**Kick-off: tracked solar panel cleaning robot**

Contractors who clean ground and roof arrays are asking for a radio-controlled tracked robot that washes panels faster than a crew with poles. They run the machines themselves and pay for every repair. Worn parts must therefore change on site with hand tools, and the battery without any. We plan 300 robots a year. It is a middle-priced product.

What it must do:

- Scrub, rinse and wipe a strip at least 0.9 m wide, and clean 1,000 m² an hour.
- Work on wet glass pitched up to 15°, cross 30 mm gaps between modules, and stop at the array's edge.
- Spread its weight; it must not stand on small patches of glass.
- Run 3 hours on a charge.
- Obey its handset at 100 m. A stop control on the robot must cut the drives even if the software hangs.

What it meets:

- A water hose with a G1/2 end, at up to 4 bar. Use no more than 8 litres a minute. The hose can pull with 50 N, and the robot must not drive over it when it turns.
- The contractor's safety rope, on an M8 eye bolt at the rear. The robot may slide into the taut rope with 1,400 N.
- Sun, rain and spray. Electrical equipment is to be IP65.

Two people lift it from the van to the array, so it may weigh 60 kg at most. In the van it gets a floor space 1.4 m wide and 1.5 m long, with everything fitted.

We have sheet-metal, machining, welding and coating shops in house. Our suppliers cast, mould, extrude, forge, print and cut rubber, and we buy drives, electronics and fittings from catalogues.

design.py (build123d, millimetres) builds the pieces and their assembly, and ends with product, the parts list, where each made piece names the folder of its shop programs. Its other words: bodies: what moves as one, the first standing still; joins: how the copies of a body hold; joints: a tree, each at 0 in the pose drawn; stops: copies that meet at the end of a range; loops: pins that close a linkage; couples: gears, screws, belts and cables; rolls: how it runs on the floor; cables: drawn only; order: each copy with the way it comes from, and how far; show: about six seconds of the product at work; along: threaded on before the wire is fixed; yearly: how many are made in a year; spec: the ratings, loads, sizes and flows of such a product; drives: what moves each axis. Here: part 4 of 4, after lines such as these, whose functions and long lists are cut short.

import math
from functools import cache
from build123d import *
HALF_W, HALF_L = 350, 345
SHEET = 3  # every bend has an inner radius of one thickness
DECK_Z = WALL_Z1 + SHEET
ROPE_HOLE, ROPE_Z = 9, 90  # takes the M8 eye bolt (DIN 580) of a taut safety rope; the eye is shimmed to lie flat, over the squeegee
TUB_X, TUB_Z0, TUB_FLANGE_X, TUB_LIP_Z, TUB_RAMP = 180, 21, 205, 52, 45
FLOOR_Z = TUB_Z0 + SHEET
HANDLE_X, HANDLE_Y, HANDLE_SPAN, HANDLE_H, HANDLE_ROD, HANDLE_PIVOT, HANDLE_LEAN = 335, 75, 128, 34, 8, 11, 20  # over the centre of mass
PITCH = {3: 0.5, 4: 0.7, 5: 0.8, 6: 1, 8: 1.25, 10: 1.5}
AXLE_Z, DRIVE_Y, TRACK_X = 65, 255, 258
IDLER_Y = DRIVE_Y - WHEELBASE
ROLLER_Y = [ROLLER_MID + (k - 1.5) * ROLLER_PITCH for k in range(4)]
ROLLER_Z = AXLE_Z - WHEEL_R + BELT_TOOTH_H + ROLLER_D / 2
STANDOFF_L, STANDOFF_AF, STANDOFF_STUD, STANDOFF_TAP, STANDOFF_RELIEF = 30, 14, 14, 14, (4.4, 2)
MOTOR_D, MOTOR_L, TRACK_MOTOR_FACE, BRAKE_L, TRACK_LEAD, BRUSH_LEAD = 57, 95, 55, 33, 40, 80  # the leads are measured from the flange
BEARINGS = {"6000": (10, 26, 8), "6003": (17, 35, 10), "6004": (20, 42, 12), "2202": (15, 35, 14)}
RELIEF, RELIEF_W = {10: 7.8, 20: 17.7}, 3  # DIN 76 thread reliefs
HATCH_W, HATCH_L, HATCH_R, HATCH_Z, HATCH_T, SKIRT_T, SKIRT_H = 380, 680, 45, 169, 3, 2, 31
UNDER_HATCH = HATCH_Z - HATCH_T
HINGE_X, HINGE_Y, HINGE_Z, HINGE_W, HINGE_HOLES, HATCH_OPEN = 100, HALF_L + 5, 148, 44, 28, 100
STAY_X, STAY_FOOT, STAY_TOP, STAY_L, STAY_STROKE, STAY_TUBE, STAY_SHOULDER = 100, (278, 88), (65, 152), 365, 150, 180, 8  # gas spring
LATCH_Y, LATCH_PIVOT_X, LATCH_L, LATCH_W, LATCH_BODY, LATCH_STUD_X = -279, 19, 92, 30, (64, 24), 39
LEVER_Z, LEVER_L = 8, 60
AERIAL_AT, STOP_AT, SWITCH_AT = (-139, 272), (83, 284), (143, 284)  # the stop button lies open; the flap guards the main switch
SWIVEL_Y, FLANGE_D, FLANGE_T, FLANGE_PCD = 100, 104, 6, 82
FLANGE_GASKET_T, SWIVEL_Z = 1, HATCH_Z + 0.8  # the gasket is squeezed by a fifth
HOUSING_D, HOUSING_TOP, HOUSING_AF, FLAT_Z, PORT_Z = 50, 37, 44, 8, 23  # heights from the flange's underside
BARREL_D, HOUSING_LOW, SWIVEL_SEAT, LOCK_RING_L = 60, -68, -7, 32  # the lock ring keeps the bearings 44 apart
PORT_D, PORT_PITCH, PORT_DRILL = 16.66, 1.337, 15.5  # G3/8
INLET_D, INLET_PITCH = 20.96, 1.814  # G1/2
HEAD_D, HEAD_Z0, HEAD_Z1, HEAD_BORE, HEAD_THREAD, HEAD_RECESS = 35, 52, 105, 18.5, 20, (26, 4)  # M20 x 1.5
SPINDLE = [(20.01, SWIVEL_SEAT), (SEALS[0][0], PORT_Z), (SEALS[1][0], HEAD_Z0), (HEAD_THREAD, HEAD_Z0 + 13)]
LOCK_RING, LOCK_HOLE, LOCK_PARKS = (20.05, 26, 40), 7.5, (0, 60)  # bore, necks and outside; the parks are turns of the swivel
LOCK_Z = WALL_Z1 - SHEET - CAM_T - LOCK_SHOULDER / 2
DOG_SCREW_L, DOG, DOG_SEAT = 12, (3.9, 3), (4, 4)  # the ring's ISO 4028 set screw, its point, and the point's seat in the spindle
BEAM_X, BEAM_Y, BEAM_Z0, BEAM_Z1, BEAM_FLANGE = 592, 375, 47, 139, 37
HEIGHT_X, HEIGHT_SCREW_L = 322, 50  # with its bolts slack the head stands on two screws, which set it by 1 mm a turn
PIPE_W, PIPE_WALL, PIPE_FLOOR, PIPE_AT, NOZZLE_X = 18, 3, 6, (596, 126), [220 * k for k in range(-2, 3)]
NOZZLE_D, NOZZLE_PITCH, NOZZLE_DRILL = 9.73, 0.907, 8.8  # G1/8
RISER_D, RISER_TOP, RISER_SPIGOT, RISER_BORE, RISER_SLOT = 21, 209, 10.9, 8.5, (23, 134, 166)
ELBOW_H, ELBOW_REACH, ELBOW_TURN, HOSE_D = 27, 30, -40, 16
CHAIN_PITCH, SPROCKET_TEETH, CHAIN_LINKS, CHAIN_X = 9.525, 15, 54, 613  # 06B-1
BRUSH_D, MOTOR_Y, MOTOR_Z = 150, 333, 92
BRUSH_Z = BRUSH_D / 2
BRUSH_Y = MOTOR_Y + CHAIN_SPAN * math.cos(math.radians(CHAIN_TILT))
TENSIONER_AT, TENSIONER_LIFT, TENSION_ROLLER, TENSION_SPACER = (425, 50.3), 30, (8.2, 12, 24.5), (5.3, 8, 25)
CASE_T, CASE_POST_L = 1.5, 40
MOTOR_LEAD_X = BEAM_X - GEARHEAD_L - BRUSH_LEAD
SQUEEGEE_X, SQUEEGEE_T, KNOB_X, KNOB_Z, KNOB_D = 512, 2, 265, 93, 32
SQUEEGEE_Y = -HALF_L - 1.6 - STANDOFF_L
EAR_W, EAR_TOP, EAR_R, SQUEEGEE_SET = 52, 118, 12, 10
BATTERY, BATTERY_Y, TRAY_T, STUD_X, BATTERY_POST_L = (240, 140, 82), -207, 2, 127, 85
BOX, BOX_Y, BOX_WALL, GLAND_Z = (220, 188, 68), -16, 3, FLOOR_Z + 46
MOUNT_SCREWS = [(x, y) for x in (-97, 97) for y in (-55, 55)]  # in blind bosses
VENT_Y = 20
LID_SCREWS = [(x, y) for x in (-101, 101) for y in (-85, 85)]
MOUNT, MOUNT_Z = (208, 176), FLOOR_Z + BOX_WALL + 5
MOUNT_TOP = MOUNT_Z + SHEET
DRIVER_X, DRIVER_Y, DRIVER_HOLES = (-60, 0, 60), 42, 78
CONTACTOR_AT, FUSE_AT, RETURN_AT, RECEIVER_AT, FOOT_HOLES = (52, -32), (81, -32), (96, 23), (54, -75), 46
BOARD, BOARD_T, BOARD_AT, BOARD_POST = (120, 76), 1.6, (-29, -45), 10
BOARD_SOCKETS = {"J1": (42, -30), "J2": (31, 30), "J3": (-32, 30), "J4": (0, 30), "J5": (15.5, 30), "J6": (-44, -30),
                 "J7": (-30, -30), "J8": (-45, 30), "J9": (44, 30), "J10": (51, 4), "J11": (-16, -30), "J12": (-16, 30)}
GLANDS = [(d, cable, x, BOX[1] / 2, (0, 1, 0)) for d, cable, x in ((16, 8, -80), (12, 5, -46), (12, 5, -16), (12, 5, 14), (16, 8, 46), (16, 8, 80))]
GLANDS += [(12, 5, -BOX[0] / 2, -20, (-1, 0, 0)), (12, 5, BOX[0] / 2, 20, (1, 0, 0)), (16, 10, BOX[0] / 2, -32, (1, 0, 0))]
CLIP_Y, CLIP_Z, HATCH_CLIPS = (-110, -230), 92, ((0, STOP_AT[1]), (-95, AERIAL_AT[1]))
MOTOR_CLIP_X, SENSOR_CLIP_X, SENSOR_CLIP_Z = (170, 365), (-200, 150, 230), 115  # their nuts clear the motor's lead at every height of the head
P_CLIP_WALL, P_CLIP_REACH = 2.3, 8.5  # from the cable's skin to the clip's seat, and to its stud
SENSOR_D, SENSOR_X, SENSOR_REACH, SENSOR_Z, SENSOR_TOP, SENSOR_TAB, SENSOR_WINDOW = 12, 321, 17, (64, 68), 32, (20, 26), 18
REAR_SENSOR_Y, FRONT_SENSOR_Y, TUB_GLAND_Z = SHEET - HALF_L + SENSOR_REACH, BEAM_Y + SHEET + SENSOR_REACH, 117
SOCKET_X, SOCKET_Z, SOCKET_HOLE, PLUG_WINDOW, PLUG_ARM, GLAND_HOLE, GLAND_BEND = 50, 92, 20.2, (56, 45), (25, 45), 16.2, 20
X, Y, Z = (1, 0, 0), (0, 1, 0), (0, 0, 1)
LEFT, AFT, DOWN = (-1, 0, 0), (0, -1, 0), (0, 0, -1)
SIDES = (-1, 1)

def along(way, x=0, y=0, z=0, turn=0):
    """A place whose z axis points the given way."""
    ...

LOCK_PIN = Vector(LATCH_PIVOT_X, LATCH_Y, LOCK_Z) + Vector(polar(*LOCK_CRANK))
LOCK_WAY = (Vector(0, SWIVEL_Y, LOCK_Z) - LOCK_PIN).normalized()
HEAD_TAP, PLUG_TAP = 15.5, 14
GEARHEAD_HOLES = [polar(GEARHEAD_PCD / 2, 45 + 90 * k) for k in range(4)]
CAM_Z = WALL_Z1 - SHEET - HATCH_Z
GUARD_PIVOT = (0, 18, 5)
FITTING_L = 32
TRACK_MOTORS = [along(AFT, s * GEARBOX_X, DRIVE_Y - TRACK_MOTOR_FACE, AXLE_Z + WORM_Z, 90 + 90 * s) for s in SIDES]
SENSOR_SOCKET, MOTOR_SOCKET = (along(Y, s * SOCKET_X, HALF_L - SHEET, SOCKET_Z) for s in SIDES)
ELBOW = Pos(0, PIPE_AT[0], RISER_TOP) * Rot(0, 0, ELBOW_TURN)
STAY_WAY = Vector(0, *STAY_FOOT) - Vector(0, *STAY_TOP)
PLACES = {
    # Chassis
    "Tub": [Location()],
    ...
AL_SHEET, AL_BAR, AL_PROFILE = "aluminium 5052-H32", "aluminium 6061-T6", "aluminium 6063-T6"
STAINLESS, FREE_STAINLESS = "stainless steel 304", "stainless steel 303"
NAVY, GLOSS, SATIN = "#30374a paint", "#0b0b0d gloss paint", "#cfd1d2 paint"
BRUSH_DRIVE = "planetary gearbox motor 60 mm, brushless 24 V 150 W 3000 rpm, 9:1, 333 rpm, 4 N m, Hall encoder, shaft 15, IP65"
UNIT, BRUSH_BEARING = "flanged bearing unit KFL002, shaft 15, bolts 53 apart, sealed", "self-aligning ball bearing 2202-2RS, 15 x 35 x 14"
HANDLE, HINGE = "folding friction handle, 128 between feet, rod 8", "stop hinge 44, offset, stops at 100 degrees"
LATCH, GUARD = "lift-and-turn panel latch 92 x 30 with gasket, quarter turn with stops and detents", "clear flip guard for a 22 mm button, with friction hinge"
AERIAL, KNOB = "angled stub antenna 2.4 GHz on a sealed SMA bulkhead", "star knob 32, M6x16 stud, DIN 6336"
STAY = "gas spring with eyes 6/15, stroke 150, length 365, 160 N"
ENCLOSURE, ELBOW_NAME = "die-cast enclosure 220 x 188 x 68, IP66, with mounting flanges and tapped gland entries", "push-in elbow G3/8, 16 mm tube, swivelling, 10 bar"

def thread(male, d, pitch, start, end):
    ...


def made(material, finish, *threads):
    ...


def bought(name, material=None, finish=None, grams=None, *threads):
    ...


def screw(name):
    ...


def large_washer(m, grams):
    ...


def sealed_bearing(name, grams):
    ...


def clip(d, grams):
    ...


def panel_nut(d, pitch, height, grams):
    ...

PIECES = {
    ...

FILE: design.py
    "Drive shaft": made(FREE_STAINLESS, "stainless steel"),
    "Gearbox key": bought("parallel key DIN6885 A 5 x 5 x 25", STAINLESS, "stainless steel", 4.7),
    "Wheel key": bought("parallel key DIN6885 A 5 x 5 x 25", STAINLESS, "stainless steel", 4.7),
    "Shaft end washer": large_washer(6, 2.8),
    "Shaft end screw": screw("ISO4762 M6x12"),
    "Drive wheel": made(AL_PROFILE, "aluminium"),
    "Wheel circlip": clip(17, 0.8),
    "Flanged bearing": bought(UNIT, "zinc", "zinc steel", 60),
    "Flanged bearing insert": bought(UNIT, "stainless steel 420", "stainless steel", 40, thread(False, 4, 0.7, (12, 0, 16), (7.5, 0, 16))),
    "Bearing set screw": screw("ISO4026 M4x5"),
    "Flanged bearing washer": screw("ISO7089 M6"),
    "Flanged bearing screw": screw("ISO4762 M6x20"),
    "Flanged bearing nut": screw("ISO7040 M6"),
    # Idlers, rollers and belts
    "Idler axle": made(FREE_STAINLESS, "stainless steel"),
    "Idler wheel": made(AL_PROFILE, "aluminium"),
    "Idler bearing outer": sealed_bearing("6003", 27),
    "Idler bearing inner": sealed_bearing("6003", 12),
    "Idler circlip": clip(17, 0.8),
    "Slot cover": made(STAINLESS, "stainless steel"),
    "Idler washer": screw("ISO7089 M10"),
    "Idler nut": screw("ISO7040 M10"),
    "Jack screw": screw("ISO4762 M5x80"),
    "Roller axle": made(FREE_STAINLESS, "stainless steel"),
    "Road roller": made("acetal (POM)", "white plastic"),
    "Roller bearing outer": sealed_bearing("6000", 13),
    "Roller bearing inner": sealed_bearing("6000", 6),
    "Roller circlip": clip(10, 0.4),
    "Axle screw": screw("ISO4762 M6x12"),
    "Roller rail": made(AL_BAR, "aluminium"),
    "Rail screw": screw("ISO4762 M6x12"),
    "Standoff": made(FREE_STAINLESS, "stainless steel", thread(True, 6, 1, (0, 0, -2), (0, 0, -STANDOFF_STUD))),
    "Rail nut": screw("ISO7040 M6"),
    "Tie washer": large_washer(6, 2.8),
    "Tie screw": screw("ISO4762 M6x16"),
    "Track belt": bought("timing belt T10, 100 wide, endless, 1360 long, 136 teeth, steel cords, guide ridge, perforated rubber cushion", "rubber",
        "#c8404a plastic", 1900),
    # Battery and control box
    "Battery tray": made(AL_SHEET, "aluminium"),
    "Battery post": bought("hexagon standoff M6x85, male and female", STAINLESS, "stainless steel", 58, thread(True, 6, 1, (0, 0, 0), (0, 0, -14)),
        thread(False, 6, 1, (0, 0, BATTERY_POST_L), (0, 0, BATTERY_POST_L - 12))),
    "Battery": bought("lithium battery pack 25.2 V 25.6 Ah, sealed, with BMS protection, thermistor, charging socket and handle", "ABS", "#2456a0 plastic", 3500),
    "Battery pad": made("foam", "black foam"),
    "Battery strap": made(AL_SHEET, "aluminium"),
    "Wing nut": screw("DIN315 M6"),
    "Battery plug": bought("keyed angled power plug, 2 pins, 50 A, IP67, snap lock", "PA6", "black plastic", 25),
    "Control box": bought(ENCLOSURE, "aluminium A380", "light grey paint", 620,
        *[thread(False, 4, 0.7, (x, y, BOX[2]), (x, y, BOX[2] - 14)) for x, y in LID_SCREWS],
        *[thread(False, 4, 0.7, (x, y, MOUNT_Z - FLOOR_Z), (x, y, 2)) for x, y in MOUNT_SCREWS],
        thread(False, 12, 1.5, (-BOX[0] / 2, VENT_Y, GLAND_Z - FLOOR_Z), (BOX_WALL - BOX[0] / 2, VENT_Y, GLAND_Z - FLOOR_Z)),
        *[thread(False, m, 1.5, (x, y, GLAND_Z - FLOOR_Z), (x - way[0] * BOX_WALL, y - way[1] * BOX_WALL, GLAND_Z - FLOOR_Z)) for m, _, x, y, way in GLANDS]),
    "Control box lid": bought("die-cast enclosure lid 220 x 188 with its moulded-in gasket, IP66", "aluminium A380", "light grey paint", 300),
    "Lid screw": screw("ISO4762 M4x10"),
    "Power gland": bought("GLAND M16"),
    "Battery gland": bought("GLAND M16"),
    "Signal gland": bought("GLAND M12"),
    "Box vent": bought("membrane vent plug M12x1.5 with O-ring, IP67", "PA6", "black plastic", 2, thread(True, 12, 1.5, (0, 0, 0), (0, 0, -6))),
    "Mounting plate": made(AL_SHEET, "aluminium"),
    "Mounting screw": screw("ISO4762 M4x8"),
    "Box screw": screw("ISO4762 M5x10"),
    "Motor driver": bought("brushless motor driver 24 V 20 A, Hall inputs, current limit, keyed plugs", "aluminium 6063-T6", "blackened steel", 140),
    "Contactor": bought("DC contactor relay 80 A, 24 V coil 2 W", "PA6", "black plastic", 70),
    "Fuse holder": bought("blade fuse holder with 30 A main fuse and 3 A control fuse", "PA6", "#e07820 plastic", 30),
    "Return bar": bought("insulated bus bar terminal block, 5 ways, 63 A", "PA6", "#2456a0 plastic", 25),
    "Unit screw": screw("ISO4762 M3x6"),
    "Radio receiver": bought("radio receiver 2.4 GHz, 5 V, serial i-BUS, with coaxial lead to an outside antenna", "ABS", "black plastic", 10),
    "Board standoff": bought("STANDOFF M3x10"),
    "Controller board": made("FR4", "green"),
    "Board screw": screw("ISO4762 M3x6"),
    "Edge sensor": bought("ultrasonic edge sensor M12x1, 24 V 20 mA, NPN, 20 to 150 mm, IP67, with moulded lead", "brass", "nickel", 20,
        thread(True, SENSOR_D, 1, (0, 0, -12), (0, 0, SENSOR_TOP - 8))),
    "Sensor nut": panel_nut(SENSOR_D, 1, 4, 4),
    "Tub gland": bought("GLAND M12"),
    "Tub gland nut": panel_nut(12, 1.5, 3, 2),
    "Cable clip": bought("self-adhesive cable clip 18 x 18, for 3 to 5 mm", "PA6", "black plastic", 1),
    "Motor cable clip": bought("P-clip 8 mm, band 12 wide, rubber-lined stainless, M5", STAINLESS, "stainless steel", 5.8),
    "Sensor cable clip": bought("P-clip 5 mm, band 12 wide, rubber-lined stainless, M5", STAINLESS, "stainless steel", 4.7),
    "Clip stud": bought("STUD M5x12"),
    "Clip nut": screw("ISO7040 M5"),
    "Head socket": bought("keyed circular panel socket M20x1, 3 x 15 A and 5 signal pins, IP67, potted lead", "zinc", "nickel", 20,
        thread(True, 20, 1, (0, 0, 0), (0, 0, 15))),
    "Socket nut": panel_nut(20, 1, 3, 3),
    "Head plug": bought("keyed circular angled cable plug with M20x1 ring, 3 x 15 A and 5 signal pins, IP67", "zinc", "nickel", 40,
        thread(False, 20, 1, (0, 0, 8), (0, 0, 15))),
    "Sensor socket": bought("circular connector M12 A, 4 pins, panel, rear mount, IP67, potted lead", "brass", "nickel", 17,
        thread(True, 16, 1.5, (0, 0, 0), (0, 0, 10)), thread(False, 12, 1, (0, 0, 1), (0, 0, 10))),
    "Sensor plug": bought("moulded T-splitter plug M12 A, 4 pins, with two sensor leads, IP67", "TPU", "black plastic", 18,
        thread(True, 12, 1, (0, 0, 2), (0, 0, 10))),
    # Hatch
    "Hatch plate": made(AL_SHEET, GLOSS),
    "Hatch skirt": made(AL_SHEET, GLOSS),
    "Hinge bar": made(AL_BAR, GLOSS),
    "Hatch rib": made(AL_SHEET, GLOSS),
    "Hatch gasket": made("foam", "black foam"),
    "Hinge fixed leaf": bought(HINGE, "zinc", "black paint", 45),
    "Hinge moving leaf": bought(HINGE, "zinc", "black paint", 35),
    "Hinge wall screw": screw("ISO4762 M5x12"),
    "Hinge screw with thread lock": screw("ISO4762 M4x16"),
    "Stay bracket": made(AL_SHEET, "aluminium"),
    "Bracket nut": bought("CLINCH M5"),
    "Bracket screw": screw("ISO7380 M5x10"),
    "Stay lug": made(AL_SHEET, GLOSS),
    "Gas spring tube": bought(STAY, "mild steel S235", "black paint", 90),
    "Gas spring rod": bought(STAY, "steel C45", "chrome", 47),
    "Stay pin": bought("shoulder screw 6 x 8, M5", STAINLESS, "stainless steel", 5.5, thread(True, 5, 0.8, (0, 0, 0), (0, 0, -9.5))),
    "Stay nut": screw("ISO7040 M5"),
    "Latch housing": bought(LATCH, "zinc", SATIN, 90, *[thread(True, 4, 0.7, (s * LATCH_STUD_X, 0, 0), (s * LATCH_STUD_X, 0, -12)) for s in SIDES]),
    "Latch spindle": bought(LATCH, "zinc", SATIN, 40, thread(False, 5, 0.8, (0, 0, CAM_Z - 2.8), (0, 0, CAM_Z + 11))),
    "Latch lever": bought(LATCH, "zinc", SATIN, 70),
    "Latch nut": screw("ISO10511 M4"),
    "Latch cam": bought("rod-control latch cam 39 with square hole 8 and a lug at 14", STAINLESS, "stainless steel", 23),
    "Cam washer": screw("ISO7089 M5"),
    "Cam screw": screw("ISO4762 M5x12"),
    "Lock bar": made(STAINLESS, "stainless steel"),
    "Lock pin": bought("brass shoulder screw 6 x 4, M5", "brass", "brass", 4.9, thread(True, 5, 0.8, (0, 0, 0), (0, 0, -9.5))),
    "Lock pin nut": screw("ISO7040 M5"),
    "Main switch": bought("main switch, latching push button 22 mm, 5 A, with 24 V red warning ring, IP67, potted lead", STAINLESS, "stainless steel", 40,
        thread(True, 22, 1, (0, 0, 2), (0, 0, -16))),
    "Stop button": bought("emergency stop button 22 mm, latching, 1 NC, 5 A, IP67, potted lead", STAINLESS, "stainless steel", 55,
        thread(True, 22, 1, (0, 0, 0), (0, 0, -16))),
    "Switch nut": panel_nut(22, 1, 3, 5),
    "Guard base": bought(GUARD, "PC", "clear", 4),
    "Guard flap": bought(GUARD, "PC", "clear", 4),
    "Antenna socket": bought(AERIAL, "brass", "gold", 7, thread(True, 6.35, 0.706, (0, 0, 0), (0, 0, -12))),
    "Antenna": bought(AERIAL, "TPE", "black plastic", 4),
    "Antenna nut": bought("SMA panel nut 1/4-36", "brass", "gold", 0.5, thread(False, 6.35, 0.706, (0, 0, 0), (0, 0, 2))),
    # Water swivel and pole
    "Swivel housing": made(AL_BAR, "aluminium"),
    "Swivel backing plate": made(AL_BAR, "aluminium"),
    "Swivel gasket": made("rubber EPDM", "black rubber"),
    "Flange screw": screw("ISO4762 M5x25"),
    "Flange nut": screw("ISO7040 M5"),
    "Swivel spindle": made(FREE_STAINLESS, "stainless steel", thread(True, HEAD_THREAD, 1.5, (0, 0, HEAD_Z0 + 3 - HOUSING_LOW),
        (0, 0, SPINDLE[-1][1] - HOUSING_LOW))),
    "Lower swivel seal": bought("ORING 20.5x2", "rubber EPDM", "black rubber"),
    "Upper swivel seal": bought("ORING 22.5x2", "rubber EPDM", "black rubber"),
    "Head seal": bought("ORING 17x2", "rubber EPDM", "black rubber"),
    "Lip seal": bought("rotary shaft seal 24 x 35 x 7, type A, stainless spring", "rubber NBR", "black rubber", 8),
    "Swivel bearing outer": sealed_bearing("6004", 47),
    "Swivel bearing inner": sealed_bearing("6004", 22),
    "Lock ring": made(AL_BAR, "aluminium"),
    "Lock ring set screw": bought(f"set screw with dog point ISO4028 M6x{DOG_SCREW_L}", STAINLESS, "stainless steel", 1.8,
        thread(True, 6, PITCH[6], (0, 0, 0), (0, 0, DOG[1] - DOG_SCREW_L))),
    "Spindle circlip": clip(20, 1.3),
    "Swivel circlip": clip(42, 5.4),
    "Swivel head": made(STAINLESS, "stainless steel", thread(False, HEAD_THREAD, 1.5, (0, 0, RELIEF_W), (0, 0, HEAD_TAP))),
    "Head plug screw": bought("screw plug M20x1.5 with sealing collar, hexagon socket 10", STAINLESS, "stainless steel", 38,
        thread(True, HEAD_THREAD, 1.5, (0, 0, 0), (0, 0, -11))),
    "Pole": made(STAINLESS, "stainless steel"),
    "Hose coupling": bought("solder hose coupling 20 mm x G1/2 female", "brass CW617N", "brass", 70, thread(False, INLET_D, INLET_PITCH, (0, 0, 24), (0, 0, 10))),
    "Strainer washer": bought("hose washer G1/2 with stainless strainer, 0.4 mm mesh", "rubber EPDM", "black rubber", 1),
    "Port plug": bought("taper screw plug DIN 906 R3/8, hexagon socket 8", STAINLESS, "stainless steel", 11,
        thread(True, PORT_D, PORT_PITCH, (0, 0, 0), (0, 0, -8))),
    "Push-in fitting": bought("push-in fitting G3/8, 16 mm tube, straight, 10 bar", "brass", "nickel", 50, thread(True, PORT_D, PORT_PITCH, (0, 0, 0), (0, 0, -8))),
    # Brush head
    "Brush beam": made(AL_SHEET, NAVY),
    "Beam block": made(AL_BAR, NAVY),
    "Beam lug": made(AL_SHEET, NAVY),
    "Height block": made(AL_BAR, NAVY),
    "Height screw": bought("socket head cap screw M6x50, fully threaded, with locking patch", STAINLESS, "stainless steel", 13,
        thread(True, 6, 1, (0, 0, 0), (0, 0, -HEIGHT_SCREW_L))),
    "Head shim": made(STAINLESS, "stainless steel"),
    "Hood nut": bought("CLINCH M5"),
    "Tab nut": bought("CLINCH M4"),
    "Head washer": screw("ISO7089 M8"),
    "Head bolt": screw("ISO4762 M8x20"),
    "End plate": made(AL_BAR, NAVY),
    "Drive plate": made(AL_BAR, NAVY),
    "Plate washer": screw("ISO7089 M8"),
    "Plate bolt": screw("ISO4762 M8x20"),
    "Drive plate bolt": screw("ISO7380 M8x20"),
    "Bearing housing": made(AL_BAR, "aluminium"),
    "Housing screw": screw("ISO4762 M4x14"),
    "Brush bearing outer": bought(BRUSH_BEARING, "stainless steel 420", "stainless steel", 42),
    "Brush bearing inner": bought(BRUSH_BEARING, "stainless steel 420", "stainless steel", 18),
    "Housing circlip": clip(35, 3.3),
    "Brush tube": made(AL_BAR, "aluminium"),
    "Brush roller": bought("brush roller sleeve 150 x 1156, nylon bristles on PP, bore 32, slotted ends", "PA6", "white plastic", 1500),
    "Idle stub": made(FREE_STAINLESS, "stainless steel"),
    "Drive stub": made(FREE_STAINLESS, "stainless steel"),
    "Cross bolt": screw("ISO4762 M6x40"),
    "Cross bolt nut": screw("ISO7040 M6"),
    "Stub circlip": clip(15, 0.7),
    "Brush gearhead": bought(BRUSH_DRIVE, "steel", "steel", 750, *[thread(False, 5, 0.8, (x, y, 0), (x, y, -12)) for x, y in GEARHEAD_HOLES]),
    "Brush motor": bought(BRUSH_DRIVE, "steel", "black paint", 1100),
    "Brush gearhead shaft": bought(BRUSH_DRIVE, "steel C45", "steel", 95),
    "Gearhead washer": screw("ISO7089 M5"),
    "Gearhead screw": screw("ISO4762 M5x16"),
    "Sprocket key": bought("parallel key DIN6885 A 5 x 5 x 20", STAINLESS, "stainless steel", 3.7),
    "Sprocket": bought("sprocket 06B-1, 15 teeth, bore 15, keyway 5", "steel C45", "zinc steel", 168, thread(False, 5, 0.8, (17, 0, 12.5), (9.8, 0, 12.5))),
    "Sprocket set screw": screw("ISO4026 M5x6"),
    "Chain": bought("roller chain 06B-1, simplex, 54 pitches, nickel plated", "steel", "nickel", 210),
    "Tension roller": made("acetal (POM)", "white plastic"),
    "Tensioner spacer": bought("plain round spacer for M5, 8 x 25", STAINLESS, "stainless steel", 5.5),
    "Tensioner washer": screw("ISO7089 M5"),
    "Tensioner screw": screw("ISO4762 M5x45"),
    "Tensioner nut": screw("ISO7040 M5"),
    "Case post": bought("hexagon standoff M5x40, male and female", "brass", "nickel", 17, thread(True, 5, 0.8, (0, 0, 0), (0, 0, -8)),
        thread(False, 5, 0.8, (0, 0, CASE_POST_L), (0, 0, CASE_POST_L - 12))),
    "Chain case": made(AL_SHEET, NAVY),
    "Case screw": screw("ISO4762 M5x8"),
    "Motor cover": made(AL_SHEET, NAVY),
    "Cover nut": bought("CLINCH M4"),
    "Motor cover screw": screw("ISO4762 M4x10"),
    "Motor gland": bought("elbow cable gland M16x1.5, for 5 to 10 mm, IP68", "PA6", "black plastic", 14, thread(True, 16, 1.5, (0, 0, 0), (0, 0, -8))),
    "Gland nut": panel_nut(16, 1.5, 4, 5),
    "Hood": made(AL_SHEET, NAVY),
    "Hood rib": made(AL_SHEET, NAVY),
    "Spray pipe": made(AL_PROFILE, NAVY),
    "Riser": made(AL_BAR, NAVY),
    "Nozzle": bought("flat fan nozzle G1/8, 110 degrees, 1.5 mm, 1.2 L/min at 3 bar", "acetal (POM)", "black plastic", 2,
        thread(True, NOZZLE_D, NOZZLE_PITCH, (0, 0, 0), (0, 0, -6))),
    "Flush plug": bought("taper screw plug DIN 906 R1/8, hexagon socket 5", STAINLESS, "stainless steel", 3.6,
        thread(True, NOZZLE_D, NOZZLE_PITCH, (0, 0, 0), (0, 0, -8))),
    "Elbow stud": bought(ELBOW_NAME, "brass", "nickel", 26, thread(True, PORT_D, PORT_PITCH, (0, 0, 0), (0, 0, -8))),
    "Elbow body": bought(ELBOW_NAME, "acetal (POM)", "black plastic", 18),
    "Hood spacer": made(AL_BAR, "aluminium"),
    "Hood washer": screw("ISO7089 M5"),
    "Hood bolt": screw("ISO4762 M5x100"),
    "Hood bolt nut": screw("ISO4032 M5"),
    "Hood screw": screw("ISO7380 M5x10"),
    # Squeegee
    "Standoff washer": large_washer(6, 2.8),
    "Squeegee bar": made(STAINLESS, "stainless steel"),
    "Squeegee blade": made("silicone", "#ecebe8 plastic"),
    "Blade spacer": bought("plain round spacer for M5, 8 x 4", STAINLESS, "stainless steel", 0.9),
    "Clamp strip": made(STAINLESS, "stainless steel"),
    "Blade washer": large_washer(5, 1.2),
    "Blade screw": screw("ISO4762 M5x20"),
    "Blade nut": screw("ISO7040 M5"),
    "Star knob": bought(KNOB, "PA6-GF30", "black plastic", 9),
    "Star knob stud": bought(KNOB, STAINLESS, "stainless steel", 7, thread(True, 6, 1, (0, 0, 0), (0, 0, -16))),
}
for name, piece in PIECES.items():
    if "bought" not in piece:
        piece["folder"] = name.lower().replace(" ", "_")


def named(name, *numbers):
    """The names of a piece's copies: those given, or all."""
    return [f"{name}-{k}" for k in numbers or range(1, len(PLACES[name]) + 1)]


def every(*names):
    return [copy for name in names for copy in named(name)]


def way_of(place):
    return [round(v, 4) + 0.0 for v in Plane(place).z_dir]


def put(copies, way, travel):
    return [{"put": copies, "from": list(way), "travel": travel}]


def fit(name, *numbers, travel=30, mate=None):
    """Steps that bring copies in along their own axes; mate is the other ring of a bearing."""
    steps = {}
    for k in numbers or range(1, len(PLACES[name]) + 1):
        steps.setdefault(tuple(way_of(PLACES[name][k - 1])), []).extend(named(name, k) + (named(mate, k) if mate else []))
    return [step for way, copies in steps.items() for step in put(copies, way, travel)]


def group(name, first, *steps, way=None, travel=None, path=None):
    """Built aside on its first copies, then brought in."""
    brought = [{"put": ["@" + name], "path": path}] if path else put(["@" + name], way, travel)
    return [{"group": name, "steps": [{"put": first}, *(step for some in steps for step in some)]}, *brought]


def hinge(name, on, at, axis, **more):
    return {"name": name, "type": "hinge", "on": on, "moves": name, "at": list(at), "axis": list(axis), **more}


def pairs(name, others, kind, *numbers):
    """Joins each copy to the other, or to the one in the same place of a list."""
    copies = named(name, *numbers)
    return [[a, b, kind] for a, b in zip(copies, [others] * len(copies) if isinstance(others, str) else others)]


BODIES, JOINTS, COUPLES, DRIVES, RUNNING_GEAR, TRACK_COVERS = {"frame": ["Tub-1"]}, [], [], [], [], []
for k, (side, s) in enumerate(zip(("left", "right"), SIDES), 1):
    out, inward, rollers = (s, 0, 0), (-s, 0, 0), range(4 * k - 3, 4 * k + 1)
    track, two = f"{side} track", (2 * k - 1, 2 * k)
    BODIES[track] = [f"{name}-{k}" for name in ("Drive wheel", "Drive shaft", "Track gearbox output", "Gearbox key", "Wheel key", "Shaft end washer",
        "Shaft end screw", "Wheel circlip", "Flanged bearing insert", "Bearing set screw")]
    BODIES[f"{side} idler"] = named("Idler wheel", k) + named("Idler bearing outer", k, k + 2)
    JOINTS += [hinge(track, "frame", (s * TRACK_X, DRIVE_Y, AXLE_Z), LEFT), hinge(f"{side} idler", "frame", (s * TRACK_X, IDLER_Y, AXLE_Z), LEFT)]
    COUPLES.append({"follows": f"{side} idler", "drive": track, "between": [f"Idler wheel-{k}", f"Drive wheel-{k}"], "belt": f"Track belt-{k}"})
    DRIVES.append({"joint": track, "by": [f"Track gearbox-{k}", f"Track gearbox output-{k}"], "rated": 11, "peak": 15, "speed": 400, "brake": True})
    for n, y in zip(rollers, ROLLER_Y):
        BODIES[f"roller {n}"] = named("Road roller", n) + named("Roller bearing outer", n, n + 8)
        JOINTS.append(hinge(f"roller {n}", "frame", (s * TRACK_X, y, ROLLER_Z), LEFT))
        COUPLES.append({"follows": f"roller {n}", "drive": track, "between": [f"Road roller-{n}", f"Drive wheel-{k}"], "belt": f"Track belt-{k}"})
        RUNNING_GEAR += group(f"roller {n}", named("Road roller", n), fit("Roller bearing outer", n, n + 8, mate="Roller bearing inner"),
                              put(named("Roller axle", n), inward, 120), fit("Roller circlip", n), way=out, travel=200) + fit("Axle screw", n)
    RUNNING_GEAR += (
        group(f"{side} idler", named("Idler wheel", k), fit("Idler bearing outer", k, k + 2, mate="Idler bearing inner"),
              put(named("Idler axle", k), inward, 180), fit("Idler circlip", k, travel=70), way=out, travel=220)
        + put(named("Slot cover", k), inward, 30) + fit("Idler nut", k)
        + [{"put": [f"{name}-{k}" for name in ("Track gearbox", "Track gearbox output", "Track motor", "Track motor brake")],
            "path": [[-s * 10, 0, 0], [0, 0, 150]]}]
        + fit("Gearbox screw with thread lock", *rollers)
        + group(f"{side} drive shaft", named("Drive shaft", k), fit("Gearbox key", k), fit("Wheel key", k), way=out, travel=260)
        + fit("Shaft end washer", k) + fit("Shaft end screw", k) + fit("Drive wheel", k, travel=170) + fit("Wheel circlip", k, travel=90)
        + [{"put": named("Track belt", k), "in_place": "wound"}]  # the endless belt is slipped over its wheels with the idler forward
        + group(f"{side} rail", named("Roller rail", k), fit("Standoff", k), fit("Rail nut", k), way=out, travel=60) + fit("Rail screw", *rollers)
            + put(named("Corner post", k) + named("Front post", k), out, 40))
    # The flanged bearing's bolts are tightened last, when the shaft has given it its place
    TRACK_COVERS += (
        group(f"{side} cover", named(f"{side.title()} track cover"), fit("Flanged bearing", k, mate="Flanged bearing insert"), fit("Flanged bearing washer", *two),
            fit("Flanged bearing screw", *two), fit("Flanged bearing nut", *two),
              put(named("Handle foot", *two) + named("Handle bail", k), Z, 30), fit("Handle screw", *two), way=out, travel=180)
        + fit("Skirt screw", *rollers) + fit("Tie washer", k) + fit("Tie screw", k) + fit("Bearing set screw", k, travel=12) + fit("Idler washer", k)
        + fit("Idler nut", k + 2))
    BODIES[f"{side} handle"] = named("Handle bail", k)
    JOINTS.append(hinge(f"{side} handle", "frame", (s * HANDLE_X, HANDLE_Y, DECK_Z + HANDLE_PIVOT), (0, s, 0), range=[-90 - HANDLE_LEAN, 90 - HANDLE_LEAN],
        holds_by=[f"Handle bail-{k}", f"Handle foot-{2 * k}"]))
    BODIES[f"{side} knob"] = named("Star knob", k) + named("Star knob stud", k)
    JOINTS.append({"name": f"{side} knob", "type": "screw", "on": "frame", "moves": f"{side} knob", "at": [s * KNOB_X, SQUEEGEE_Y, KNOB_Z], "axis": list(AFT),
        "pitch": 1, "range": [0, 15 * 360], "comes_out": True})

BODIES |= {
    "brush motor": ["Brush gearhead shaft-1", "Sprocket-1", "Sprocket key-1", "Sprocket set screw-1"],
    "brush": every("Brush roller", "Brush tube", "Idle stub", "Drive stub", "Cross bolt", "Cross bolt nut", "Stub circlip", "Brush bearing inner")
        + ["Sprocket-2", "Sprocket key-2", "Sprocket set screw-2"],
    "hatch": every("Hatch plate", "Hatch skirt", "Hinge bar", "Hatch rib", "Hatch gasket", "Hinge moving leaf", "Hinge screw with thread lock", "Latch housing",
                   "Latch nut", "Main switch", "Stop button", "Switch nut", "Guard base", "Antenna socket", "Antenna", "Antenna nut", "Swivel housing", "Swivel gasket",
                   "Swivel backing plate", "Flange screw", "Flange nut", "Swivel bearing outer", "Lip seal", "Swivel circlip", "Port plug",
                   "Push-in fitting", "Stay lug") + ["Stay pin-1", "Stay nut-1"] + named("Cable clip", 5, 6),
    "stay tube": every("Gas spring tube"),
    "stay rod": every("Gas spring rod"),
    "elbow": every("Elbow body"),
    "swivel": every("Swivel spindle", "Lower swivel seal", "Upper swivel seal", "Head seal", "Swivel bearing inner", "Spindle circlip", "Swivel head",
        "Head plug screw", "Pole", "Hose coupling", "Strainer washer", "Lock ring", "Lock ring set screw"),
    "latch": every("Latch spindle", "Latch cam", "Cam washer", "Cam screw", "Lock pin", "Lock pin nut"),
    "lock bar": every("Lock bar"),
    "tension roller": every("Tension roller"),
    "latch lever": every("Latch lever"),
    "guard": every("Guard flap"),
    "squeegee": every("Squeegee bar", "Squeegee blade", "Blade spacer", "Clamp strip", "Blade washer", "Blade screw", "Blade nut"),
}
# The head's height, the idlers and the chain's tensioner are set in slots and bolted fast; they stand here as part of the frame
JOINTS += [
    hinge("brush motor", "frame", (CHAIN_X, MOTOR_Y, MOTOR_Z), X),
    hinge("brush", "frame", (0, BRUSH_Y, BRUSH_Z), X),
    hinge("tension roller", "frame", (CHAIN_X, *TENSIONER_AT), X),
    # The gas spring balances the hatch and holds it on the hinges' stops; the latch holds it shut
    hinge("hatch", "frame", (0, HINGE_Y, HINGE_Z), LEFT, range=[0, HATCH_OPEN], after={"latch": 90}, holds_by="hand"),
    hinge("stay tube", "hatch", (STAY_X, *STAY_TOP), X),
    {"name": "stay rod", "type": "slide", "on": "stay tube", "moves": "stay rod", "at": [STAY_X, *STAY_FOOT], "axis": list(STAY_WAY.normalized()),
        "range": [STAY_L - STAY_STROKE - STAY_WAY.length, STAY_L - STAY_WAY.length]},
    hinge("elbow", "frame", (0, PIPE_AT[0], RISER_TOP), Z, slack=True),
    # Free while the latch is shut; with the latch undone, the lock bar stands in the lock ring and holds it
    hinge("swivel", "hatch", (0, SWIVEL_Y, SWIVEL_Z + PORT_Z), Z),
    hinge("latch", "hatch", (LATCH_PIVOT_X, LATCH_Y, HATCH_Z), Z, range=[0, 90], holds_by=["Latch spindle-1", "Latch housing-1"]),
    hinge("lock bar", "latch", LOCK_PIN, Z),
    hinge("latch lever", "latch", (LATCH_PIVOT_X, LATCH_Y, HATCH_Z + LEVER_Z), AFT, range=[0, 90], holds_by=["Latch lever-1", "Latch spindle-1"]),
    hinge("guard", "hatch", Vector(*SWITCH_AT, HATCH_Z) + GUARD_PIVOT, LEFT, range=[0, 100], holds_by=["Guard flap-1", "Guard base-1"]),
    # Set lower, the blade bends back and presses on the glass
    {"name": "squeegee", "type": "slide", "on": "frame", "moves": "squeegee", "at": [0, SQUEEGEE_Y, KNOB_Z], "axis": list(Z), "range": [-SQUEEGEE_SET, SQUEEGEE_SET],
     "after": {"left knob": 180, "right knob": 180}, "holds_by": ["Star knob-1", "Squeegee bar-1"]},
]
COUPLES.append({"follows": "brush", "drive": "brush motor", "between": ["Sprocket-2", "Sprocket-1"], "belt": "Chain-1"})
DRIVES.append({"joint": "brush motor", "by": ["Brush gearhead-1", "Brush gearhead shaft-1"], "rated": 3.6, "peak": 8, "speed": 1980})

JOINS = (
    # TIG welds, made before the powder coat; the beam's blocks are welded on their inner sides only
    [[wall, "Tub-1", "weld"] for wall in ("Rear wall-1", "Front wall-1", "Hatch rim-1")]
        + [["Hatch skirt-1", "Hatch plate-1", "weld"], ["Stay lug-1", "Hatch plate-1", "weld"]]
    + [["Hatch rim-1", wall, "weld"] for wall in ("Rear wall-1", "Front wall-1")] + [["Rope anchor-1", "Rear wall-1", "weld"]]
    + pairs("Head block", "Front wall-1", "weld") + pairs("Head rest", "Front wall-1", "weld") + pairs("Height block", "Brush beam-1", "weld")
    + pairs("Sensor tab", ["Rear wall-1"] * 2 + ["Brush beam-1"] * 2, "weld")
    + [["Hinge bar-1", part, "weld"] for part in ("Hatch plate-1", "Hatch skirt-1")] + pairs("Hatch rib", "Hatch plate-1", "weld")
    + [["Pole-1", "Swivel head-1", "weld"], ["Riser-1", "Spray pipe-1", "weld"]]
    + pairs("Beam block", "Brush beam-1", "weld") + pairs("Beam lug", "Brush beam-1", "weld") + pairs("Hood rib", "Spray pipe-1", "weld")
        + pairs("Hood rib", "Hood-1", "weld")
    + [["Hose coupling-1", "Pole-1", "solder"]]  # silver brazed by torch
    + pairs("Deck nut", ["Rear wall-1"] * 4 + ["Front wall-1"] * 4, "press") + pairs("Hinge nut", "Front wall-1", "press")
        + pairs("Standoff nut", "Rear wall-1", "press")
    + pairs("Box nut", "Tub-1", "press") + pairs("Battery stud", "Tub-1", "press") + pairs("Hood nut", "Brush beam-1", "press")
        + pairs("Tab nut", "Brush beam-1", "press") + pairs("Clip stud", "Brush beam-1", "press")
    + pairs("Cover nut", "Motor cover-1", "press") + pairs("Bracket nut", "Stay bracket-1", "press") + pairs("Board standoff", "Mounting plate-1", "press")
    + pairs("Idler bearing outer", named("Idler wheel") * 2, "press") + pairs("Roller bearing outer", named("Road roller") * 2, "press")
    + pairs("Swivel bearing inner", "Swivel spindle-1", "press") + [["Lip seal-1", "Swivel housing-1", "press"], ["Strainer washer-1", "Hose coupling-1", "press"]]
    + pairs("Wheel circlip", named("Drive shaft"), "snap") + pairs("Idler circlip", named("Idler axle"), "snap")
        + pairs("Roller circlip", named("Roller axle"), "snap")
    + pairs("Housing circlip", named("Bearing housing"), "snap") + pairs("Stub circlip", ["Idle stub-1", "Drive stub-1"], "snap")
    + [["Spindle circlip-1", "Swivel spindle-1", "snap"], ["Swivel circlip-1", "Swivel housing-1", "snap"]]
    + pairs("Cable clip", ["Tub-1"] * 4 + ["Hatch plate-1"] * 2, "glue") + pairs("Battery pad", "Battery strap-1", "glue")
    + [["Hatch gasket-1", "Hatch plate-1", "glue"], ["Radio receiver-1", "Mounting plate-1", "glue"]]
    + [["Battery plug-1", "Battery-1", "press"]]  # it pushes in and locks by its own catch
)

ORDER = (

    [{"put": ["Tub-1"]}] + group("rear wall", ["Rear wall-1"], put(["Rope anchor-1"] + named("Sensor tab", 1, 2), Y, 40), way=AFT, travel=60)
    + group("front wall", ["Front wall-1"], put(every("Head block", "Head rest"), Y, 40), way=Y, travel=60) + put(["Hatch rim-1"], Z, 40)
    + fit("Box nut") + put(named("Battery stud"), DOWN, 30) + fit("Deck nut", travel=110) + fit("Standoff nut", travel=60)
    + [{"put": named("Hinge nut"), "path": [[0, -50, 0], [0, 0, 80]]}]
    + fit("Tub gland") + [{"put": named("Tub gland nut", k), "path": [[-s * 20, 0, 0], [0, 40, 0], [0, 0, 70]]} for k, s in enumerate(SIDES, 1)]
    + RUNNING_GEAR + fit("Corner screw") + fit("Front post screw", travel=50) + fit("Jack screw", travel=100)
    + [{"put": named("Sensor nut", 1, 2), "path": [[0, 0, 10], [0, 30, 0], [0, 0, 80]]}] + put(named("Edge sensor", 1, 2), DOWN, 60) + fit("Sensor nut", 5, 6)
    + TRACK_COVERS + fit("Deck washer") + fit("Deck screw")
    + [{"put": every("Head socket", "Sensor socket"), "path": [[0, -60, 0], [0, 0, 120]]}] + fit("Socket nut") + fit("Gland nut", 2)
    + fit("Head plug") + fit("Sensor plug")
    + group("control box", ["Control box-1"],
            group("mounting plate", ["Mounting plate-1"], put(named("Board standoff"), DOWN, 20), fit("Motor driver"), fit("Contactor"), fit("Fuse holder"),
                fit("Return bar"), fit("Unit screw", travel=50), fit("Radio receiver"),
                  fit("Controller board"), fit("Board screw"), way=Z, travel=80),
            fit("Mounting screw", travel=20), fit("Power gland"), fit("Battery gland"), fit("Signal gland"), fit("Box vent"), way=Z, travel=150)
    + fit("Box screw", travel=25) + fit("Control box lid", travel=80) + fit("Lid screw")
    + [{"put": named("Cable clip", *two), "path": [[-s * 20, 0, 0], [0, 0, 100]]} for s, two in zip(SIDES, ((1, 2), (3, 4)))]
    + fit("Battery tray", travel=140) + put(named("Battery post"), Z, 140) + fit("Battery", travel=140) + fit("Battery plug", travel=15)
    + group("battery strap", ["Battery strap-1"], put(named("Battery pad"), DOWN, 20), way=Z, travel=60) + fit("Wing nut")
    + group("hatch", ["Hatch plate-1"], put(["Hatch skirt-1"], DOWN, 40), put(every("Stay lug", "Hinge bar", "Hatch rib"), DOWN, 40),
        put(every("Hinge fixed leaf", "Hinge moving leaf"), Y, 30), fit("Hinge screw with thread lock"), put(["Hatch gasket-1"], DOWN, 50),
        fit("Cable clip", 5, 6, travel=50),
            put(every("Latch housing", "Latch spindle", "Latch lever"), Z, 60), fit("Latch nut"),
            fit("Stop button", travel=40), put(every("Guard base"), Z, 20), fit("Main switch", travel=40), fit("Switch nut", travel=40),
                [{"put": ["Guard flap-1"], "from": list(Z), "travel": 20}],
            put(every("Antenna socket", "Antenna"), Z, 30), fit("Antenna nut"),
            put(["Swivel gasket-1"], Z, 20),
            group("swivel", ["Swivel housing-1"], group("spindle", ["Swivel spindle-1"], put(["Lower swivel seal-1"], DOWN, 90),
                put(["Upper swivel seal-1"], Z, 50), put(["Head seal-1"], Z, 30), way=Z, travel=120),
                  put(["Lip seal-1"], DOWN, 80), fit("Swivel bearing outer", 1, mate="Swivel bearing inner", travel=70),
                  put(["Lock ring-1"], DOWN, 60), fit("Swivel bearing outer", 2, mate="Swivel bearing inner"),
                  fit("Spindle circlip"), fit("Swivel circlip"), fit("Lock ring set screw"), way=Z, travel=80),
            put(["Swivel backing plate-1"], DOWN, 80), fit("Flange screw"), fit("Flange nut"), fit("Port plug"), fit("Push-in fitting"),
            put(["Latch cam-1"], DOWN, 20), fit("Cam washer"), fit("Cam screw"),
            [{"put": ["Lock bar-1"], "path": [list(LOCK_WAY * -8), [0, 0, -60]]}], fit("Lock pin"),
            [{"put": ["Lock pin nut-1"], "path": [[0, 0, 10], [0, 30, 0], [20, 0, 0], [0, 0, -60]]}],
            put(every("Gas spring tube", "Gas spring rod"), DOWN, 60), group("stay bracket", ["Stay bracket-1"], fit("Bracket nut"), way=DOWN, travel=80),
                fit("Stay pin", travel=25), [{"put": named("Stay nut", k), "path": [[-reach, 0, 0], [0, 0, -140]]} for k, reach in ((1, 15), (2, 50))],
            path=[[0, 6.3, 0], [0, 0, 150]])
    + fit("Hinge wall screw") + fit("Bracket screw")
    + group("pole", ["Swivel head-1"], fit("Pole"), fit("Hose coupling"), fit("Strainer washer"), fit("Head plug screw"), way=Z, travel=30)
    + group("brush head", ["Brush beam-1"], put(named("Beam block") + named("Sensor tab", 3, 4), Y, 50), put(every("Beam lug", "Height block"), AFT, 30),
        fit("Hood nut"), fit("Tab nut"), put(named("Clip stud"), AFT, 20), fit("Motor gland"), fit("Gland nut", 1), put(named("Hood spacer"), Y, 40),
            fit("Motor cable clip", travel=40), fit("Sensor cable clip", travel=40), fit("Clip nut", travel=40),
            put(named("Sensor nut", 3, 4, 7, 8), Y, 40), put(named("Edge sensor", 3, 4), DOWN, 60),
            group("drive plate", ["Drive plate-1"], put(["Bearing housing-2"], LEFT, 30), fit("Housing screw", 4, 5, 6),
                fit("Brush bearing outer", 2, mate="Brush bearing inner"), fit("Housing circlip", 2),
                  put(every("Brush gearhead", "Brush motor", "Brush gearhead shaft"), LEFT, 70), fit("Gearhead washer"), fit("Gearhead screw"), way=X, travel=200),
            fit("Plate washer", 3, 4), fit("Drive plate bolt"),
            group("brush roller", ["Brush tube-1"], fit("Brush roller", travel=1200), fit("Idle stub", travel=60), fit("Drive stub", travel=60),
                fit("Cross bolt", travel=55), fit("Cross bolt nut"), way=LEFT, travel=80),
            group("end plate", ["End plate-1"], put(["Bearing housing-1"], X, 30), fit("Housing screw", 1, 2, 3),
                fit("Brush bearing outer", 1, mate="Brush bearing inner"), fit("Housing circlip", 1), way=LEFT, travel=50),
            fit("Plate washer", 1, 2), fit("Plate bolt"), fit("Stub circlip", travel=50),
            group("motor cover", ["Motor cover-1"], fit("Cover nut"), way=AFT, travel=100), fit("Motor cover screw"),
            # The chain is laid round its sprockets and closed by a connecting link, whose clip faces outward
            fit("Sprocket key", travel=10), fit("Sprocket", travel=40), fit("Sprocket set screw", travel=12), [{"put": ["Chain-1"], "in_place": "wound"}],
            group("tensioner", ["Tensioner screw-1"], *[put([copy], LEFT, 50) for copy in ("Tensioner washer-2", "Tensioner spacer-1", "Tension roller-1",
                "Tensioner washer-1")], way=X, travel=50), fit("Tensioner washer", 3, travel=20), fit("Tensioner nut", travel=20),
                fit("Case post"), put(["Chain case-1"], X, 70), fit("Case screw"),
            group("hood", ["Spray pipe-1"], fit("Riser"), put(["Hood rib-1"], LEFT, 20), put(["Hood rib-2"], X, 20), put(["Hood-1"], Z, 120), fit("Nozzle"),
                fit("Flush plug"), put(every("Elbow stud", "Elbow body"), Z, 20), way=Z, travel=120),
            fit("Hood washer"), fit("Hood bolt", travel=110), fit("Hood bolt nut"), fit("Hood screw"), fit("Height screw", travel=60), way=Y, travel=80)
    + put(named("Head shim"), Z, 90) + fit("Head washer") + fit("Head bolt") + fit("Standoff washer") + fit("Standoff", 3, 4)
    + group("squeegee", ["Squeegee bar-1"], fit("Squeegee blade"), fit("Blade spacer"), fit("Clamp strip"), fit("Blade washer"), fit("Blade screw"),
        fit("Blade nut"), way=AFT, travel=40)
    + fit("Star knob", mate="Star knob stud")
)


def cable(d, colour, *points):
    """Points on the frame are (place, way); those on another body name it first."""
    through = [p if len(p) == 3 else ("frame", *p) for p in points]
    return {"d": d, "finish": colour, "through": [[body, list(at), list(Vector(*way).normalized())] for body, at, way in through]}


def through_gland(k):
    """The points of a cable that leaves the box by gland k."""
    _, _, x, y, way = GLANDS[k]
    return [(Vector(x, BOX_Y + y, GLAND_Z) + Vector(way) * reach, way) for reach in (-9, 26)]


def to_rear_sensor(s):
    """Along the tub's side, out through its gland, and over the idler to the sensor."""
    out = (s, 0, 0)
    return ([((s * (TUB_X - SHEET - 5), y, CLIP_Z), AFT) for y in CLIP_Y] + [((s * 144, REAR_SENSOR_Y + 26, TUB_GLAND_Z - 6), (0, -1, 0.2))]
        + [((s * x, REAR_SENSOR_Y, TUB_GLAND_Z), out) for x in (TUB_X - 10, SENSOR_X - 21)] + [((s * SENSOR_X, REAR_SENSOR_Y, SENSOR_Z[0] + SENSOR_TOP), DOWN)])


def through_p_clips(d, z, s, *places):
    return [((x + s * e * 7, BEAM_Y + SHEET + d / 2 + P_CLIP_WALL, z), (s, 0, 0)) for x in places for e in SIDES]


def to_front_sensor(s, *between):
    """From an arm of the sensor plug, along the beam's web."""
    out = (s, 0, 0)
    return [((SENSOR_SOCKET * Pos(s * PLUG_ARM[0], 0, PLUG_ARM[1])).position, out), *between,
        *through_p_clips(5, SENSOR_CLIP_Z, s, *[x for x in SENSOR_CLIP_X if s * x > 0]), ((s * (SENSOR_X - 21), FRONT_SENSOR_Y, SENSOR_Z[1] + SENSOR_TOP + 21), out),
        ((s * SENSOR_X, FRONT_SENSOR_Y, SENSOR_Z[1] + SENSOR_TOP), DOWN)]


def return_way(k):
    """Where a lead leaves the return bar."""
    return (RETURN_AT[0], BOX_Y + RETURN_AT[1] + 7 * (k - 2), MOUNT_TOP + 18), Z


def from_socket(ref):
    """Where a lead leaves its plug on the controller board."""
    x, y = BOARD_SOCKETS[ref]
    return (BOARD_AT[0] + x, BOX_Y + BOARD_AT[1] + y, MOUNT_Z + BOARD_POST + BOARD_T + 6), Z


DRIVER_PLUG_Y, DRIVER_PLUG_Z = BOX_Y + DRIVER_Y - 22, MOUNT_TOP + 28
TRACK_LEADS = [(p * Pos(MOTOR_D / 2 + 5, 0, TRACK_LEAD)).position for p in TRACK_MOTORS]
HOSE_END = ELBOW * along(X, 9, 0, ELBOW_H)
INTO_ELBOW = [-v for v in way_of(HOSE_END)]
BLACK, GREY, RED = "black rubber", "grey plastic", "#c0281e plastic"

# The bay is drained, not tight: each electric unit in it is sealed by itself, and the backs of switches and sockets are potted.
# Rails
#   Battery, 25.2 V (21 empty, 29.4 full), 30 A fuse: one cable of 2 x 4 mm2 through the right rear gland; plus to the fuse holder, minus to the return bar.
#   Drive rail, 25.2 V, 22.5 A rated and 35 A peak: fuse, contactor, three drivers (20 A each); each has its own 2.5 mm2 feed and return.
#   Control rail, 25.2 V, 3 A fuse: main switch, controller board; it feeds the sensors and the warning ring.
#   Stop rail, 25.2 V, 1 A: control rail through the stop button's NC contact to the contactor coil and both brakes.
#   Logic, 5 V, 0.5 A: converter on the board; microcontroller and receiver.
# Loads
#   Track motors (7.5 A, held to 10 A), with Hall encoders and brakes: outer drivers, 8 mm cables; the brake cores go on to J8 and J9.
#   Brush motor (7.5 A, 15 A peak), with Hall encoder: middle driver, head socket, plug, gland in the beam.
#   Drivers' speed, direction and tacho: J3 to J5. Contactor coil: J10. Receiver: J11, with a coaxial lead to the antenna.
#   Rear edge sensors: J6 and J7 by the side glands. Front edge sensors: J12 by the sensor socket.
#   Main switch, warning ring and stop button: J2 by the hatch loom. Control supply and its return: J1.
CABLES = [
    cable(HOSE_D, "#d8102c plastic", ("hatch", (0, SWIVEL_Y + HOUSING_AF / 2 + 9, SWIVEL_Z + PORT_Z), Y),
        ("hatch", (0, SWIVEL_Y + HOUSING_AF / 2 + FITTING_L + 2, SWIVEL_Z + PORT_Z), Y),
          ((58, 275, 194), (0.42, 1, 0.05)), ((92, 425, 217), (-0.05, 1, 0.18)), ("elbow", (HOSE_END * Pos(0, 0, ELBOW_REACH - 7)).position, INTO_ELBOW),
              ("elbow", HOSE_END.position, INTO_ELBOW)),
    *[cable(8, BLACK, ((s * DRIVER_X[2] + s * 14, DRIVER_PLUG_Y, DRIVER_PLUG_Z), Y), *through_gland(k), (lead, (s, 0, 0)))
        for s, k, lead in zip(SIDES, (0, 5), TRACK_LEADS)],
    cable(8, BLACK, ((18, DRIVER_PLUG_Y, DRIVER_PLUG_Z), Y), *through_gland(4), ((SOCKET_X, 220, 60), Y), ((SOCKET_X, HALF_L - SHEET - 9, SOCKET_Z), Y)),
    cable(8, BLACK, ((MOTOR_SOCKET * Pos(PLUG_ARM[0], 0, PLUG_ARM[1])).position, X), *through_p_clips(8, MOTOR_Z, 1, *MOTOR_CLIP_X),
        *[((MOTOR_LEAD_X - GLAND_BEND - x, BEAM_Y + SHEET + 3.5 + GLAND_BEND, MOTOR_Z), X) for x in (20, 0)],
          ((MOTOR_LEAD_X, BEAM_Y + SHEET + 3.5, MOTOR_Z), AFT), ((MOTOR_LEAD_X, MOTOR_Y + MOTOR_D / 2 + 5, MOTOR_Z), AFT)),
    cable(5, GREY, *to_front_sensor(-1)),
    cable(5, GREY, *to_front_sensor(1, ((SOCKET_X - 10, BEAM_Y + 10, SENSOR_CLIP_Z + 8), X))),
    cable(5, GREY, from_socket("J12"), ((-44, 0, GLAND_Z + 8), Y), *through_gland(1), ((-SOCKET_X, 220, 60), Y), ((-SOCKET_X, HALF_L - SHEET - 9, SOCKET_Z), Y)),
    cable(5, GREY, from_socket("J6"), ((-75, -64, GLAND_Z + 2), Y), *through_gland(6), *to_rear_sensor(-1)),
    cable(5, GREY, from_socket("J7"), ((-30, -70, GLAND_Z + 6), (1, 0.5, 0)), ((45, -30, GLAND_Z + 13), (1, 0.7, 0)), ((80, 0, GLAND_Z + 6), (1, 0.4, -0.3)),
        *through_gland(7), ((168, -25, GLAND_Z + 18), AFT), *to_rear_sensor(1)),
    cable(10, BLACK, *through_gland(8), ((159, -57, GLAND_Z - 2), (1, -1, -0.15)), ((168, -80, GLAND_Z - 4), AFT), ((150, -110, GLAND_Z), (-1, -0.55, 0.2)),
        ((BATTERY[0] / 2 + 12, BATTERY_Y + 67, FLOOR_Z + TRAY_T + 50), AFT)),
    *[cable(4, colour, start, (through_gland(8)[0][0] + Vector(0, 0, dz), X))
      for colour, dz, start in ((RED, -2.1, ((FUSE_AT[0], BOX_Y + FUSE_AT[1], MOUNT_TOP + 22), (0.2, 0, 1))),
          (BLACK, 2.1, return_way(0)))],
    # The hatch loom and the coaxial lead lie in loops that let the hatch open
    cable(5, GREY, from_socket("J2"), ((4, 0, GLAND_Z + 8), Y), *through_gland(3), ((-10, 175, 52), (-0.6, 1, -0.2)), ((-20, 255, 44), (-0.4, 1, 0)),
        ((-88, 294, 95), Z), ("hatch", (*HATCH_CLIPS[0], UNDER_HATCH - 5), X), ("hatch", (STOP_AT[0] - 10, STOP_AT[1], HATCH_Z - 24), X)),
    cable(4, GREY, ("hatch", (STOP_AT[0] + 10, STOP_AT[1], HATCH_Z - 24), X), ("hatch", (SWITCH_AT[0] - 10, SWITCH_AT[1], HATCH_Z - 24), X)),
    cable(3, BLACK, ((RECEIVER_AT[0] - 12, BOX_Y + RECEIVER_AT[1], MOUNT_TOP + 13), Z), ((10, -75, GLAND_Z + 12), (-1, 1, 0)), ((-16, 0, GLAND_Z + 12), Y), *through_gland(2),
        ((10, 170, 74), (0.5, 1, -0.3)), ((26, 220, 38), (0.1, 1, 0)), ((30, 264, 72), (0, 0.2, 1)), ((5, 268, 108), (-1, 0.05, 0.4)),
          ("hatch", (*HATCH_CLIPS[1], UNDER_HATCH - 5), LEFT), ("hatch", (AERIAL_AT[0] + 3, AERIAL_AT[1], HATCH_Z - 9), LEFT)),
    # Inside the box: fuse to contactor, contactor to drivers, and the board's leads
    cable(4, RED, ((FUSE_AT[0], BOX_Y + FUSE_AT[1] - 13, MOUNT_TOP + 22), Z), ((CONTACTOR_AT[0] + 16, BOX_Y + CONTACTOR_AT[1] - 13, MOUNT_TOP + 36), LEFT)),
    *[cable(3.5, RED, ((CONTACTOR_AT[0] + 10 * k, BOX_Y + CONTACTOR_AT[1] + 17, DRIVER_PLUG_Z + 3 - 3 * k), (lean, 1, 0)), *middle,
        ((x + 16, DRIVER_PLUG_Y - 11, DRIVER_PLUG_Z), (lean, 1, 0)))
      for k, x, lean, middle in zip((-1, 0, 1), DRIVER_X, (-1, -0.6, 0), ([((0, -19, GLAND_Z - 2), LEFT)], [], []))],
    *[cable(3.5, BLACK, return_way(k), ((RETURN_AT[0] - 16, return_way(k)[0][1], GLAND_Z + 2), (-1, -0.3, 0.5)),
        ((x + 20, DRIVER_PLUG_Y - 3, GLAND_Z + 8), LEFT), ((x + 4, DRIVER_PLUG_Y - 5, MOUNT_TOP + 34), (-0.6, 0, -1))) for k, x in zip((2, 3, 4), (*DRIVER_X[:2], DRIVER_X[2] - 20))],
    *[cable(3, GREY, from_socket(ref), ((x - 8, DRIVER_PLUG_Y - 11, DRIVER_PLUG_Z), Y)) for ref, x in zip(("J3", "J4", "J5"), DRIVER_X)],
    *[cable(2.5, BLACK, from_socket(ref), ((x, 0, GLAND_Z + 6), way), through_gland(k)[0]) for ref, x, way, k in (("J8", -76, Y, 0), ("J9", 36, (1, 1, 0), 5))],
    cable(3, GREY, from_socket("J10"), ((CONTACTOR_AT[0] - 16, -57, MOUNT_TOP + 32), X)),
    cable(3, GREY, from_socket("J11"), ((5, -84, GLAND_Z), X), ((RECEIVER_AT[0], BOX_Y + RECEIVER_AT[1] + 5, MOUNT_TOP + 13), DOWN)),
    cable(3, RED, from_socket("J1"), ((45, -98, GLAND_Z - 4), X), ((FUSE_AT[0], BOX_Y + FUSE_AT[1] - 18, MOUNT_TOP + 15), Y)),
    cable(3, BLACK, (Vector(from_socket("J1")[0]) + Vector(3, 0, 0), Z), ((60, -66, GLAND_Z + 14), (1, 1, 0)), (return_way(1)[0], DOWN)),
]

product = {
    "name": "Tracked solar panel cleaning robot",
    "yearly": 300,
    "pieces": PIECES,
    "bodies": BODIES,
    "joins": JOINS,
    "joints": JOINTS,
    "loops": [{"between": ["stay rod", "frame"], "at": [STAY_X, *STAY_FOOT], "axis": list(X)},
              {"between": ["lock bar", "hatch"], "type": "slot", "along": list(LOCK_WAY), "axis": list(Z),
               "at": list(Vector(0, SWIVEL_Y, LOCK_Z) - LOCK_WAY * (BARREL_D + BEARINGS["6004"][1]) / 4)}],
    "couples": COUPLES,
    "drives": DRIVES,
    "stops": [{"joint": "hatch", "at": 0, "between": ["Hatch gasket-1", "Hatch rim-1"]},
        {"joint": "hatch", "at": HATCH_OPEN, "between": ["Hinge moving leaf-1", "Hinge fixed leaf-1"]},
              *[{"joint": "squeegee", "at": s * SQUEEGEE_SET, "between": ["Squeegee bar-1", "Star knob stud-1"]} for s in SIDES]],
    # It stands on the belts; each drive wheel rolls on the inside of its belt
    "rolls": {"along": list(Y), "wheels": [["left track", "Drive wheel-1"], ["right track", "Drive wheel-2"]]},
    "cables": CABLES,
    "order": ORDER,
    "show": [{"move": {"guard": 100}, "seconds": 0.4}, {"move": {"guard": 0}, "seconds": 0.4},
             {"move": {"roll": 500, "brush motor": 2160, "swivel": 30}, "seconds": 2.5, "steady": True},
        {"move": {"roll": 0, "brush motor": 3960, "swivel": LOCK_PARKS[1]}, "seconds": 2, "steady": True},
             {"move": {"latch": 90}, "seconds": 0.5}, {"move": {"hatch": HATCH_OPEN}, "seconds": 1.2}],
    "spec": {"grams": 48300, "volts": 25.2, "watts": 200, "run_hours": 3, "ip": 65, "use": "outdoor, wet", "mates": [["Hose coupling-1", "G1/2"]],
             # The supply hose hanging from the pole, the robot carried by both handles, and the robot sliding into its taut safety rope
             "loads": [{"on": "Hose coupling-1", "newtons": 50, "way": list(DOWN)}, *[{"on": bail, "newtons": 275, "way": list(Z)} for bail in named("Handle bail")],
                       {"on": "Rope anchor-1", "newtons": 1400, "way": list(AFT), "at": [0, SHEET - HALF_L, ROPE_Z]}],
             "flows": [{"of": "water", "bar": 4, "in": list((PLACES["Hose coupling"][0] * Pos(0, 0, 20)).position),
                 "out": list((PLACES["Push-in fitting"][0] * Pos(0, 0, 6)).position), "bore": 8},
                       {"of": "water", "bar": 4, "in": list(HOSE_END.position), "out": list((PLACES["Nozzle"][0] * Pos(0, 0, 7)).position), "bore": 4}]},
}
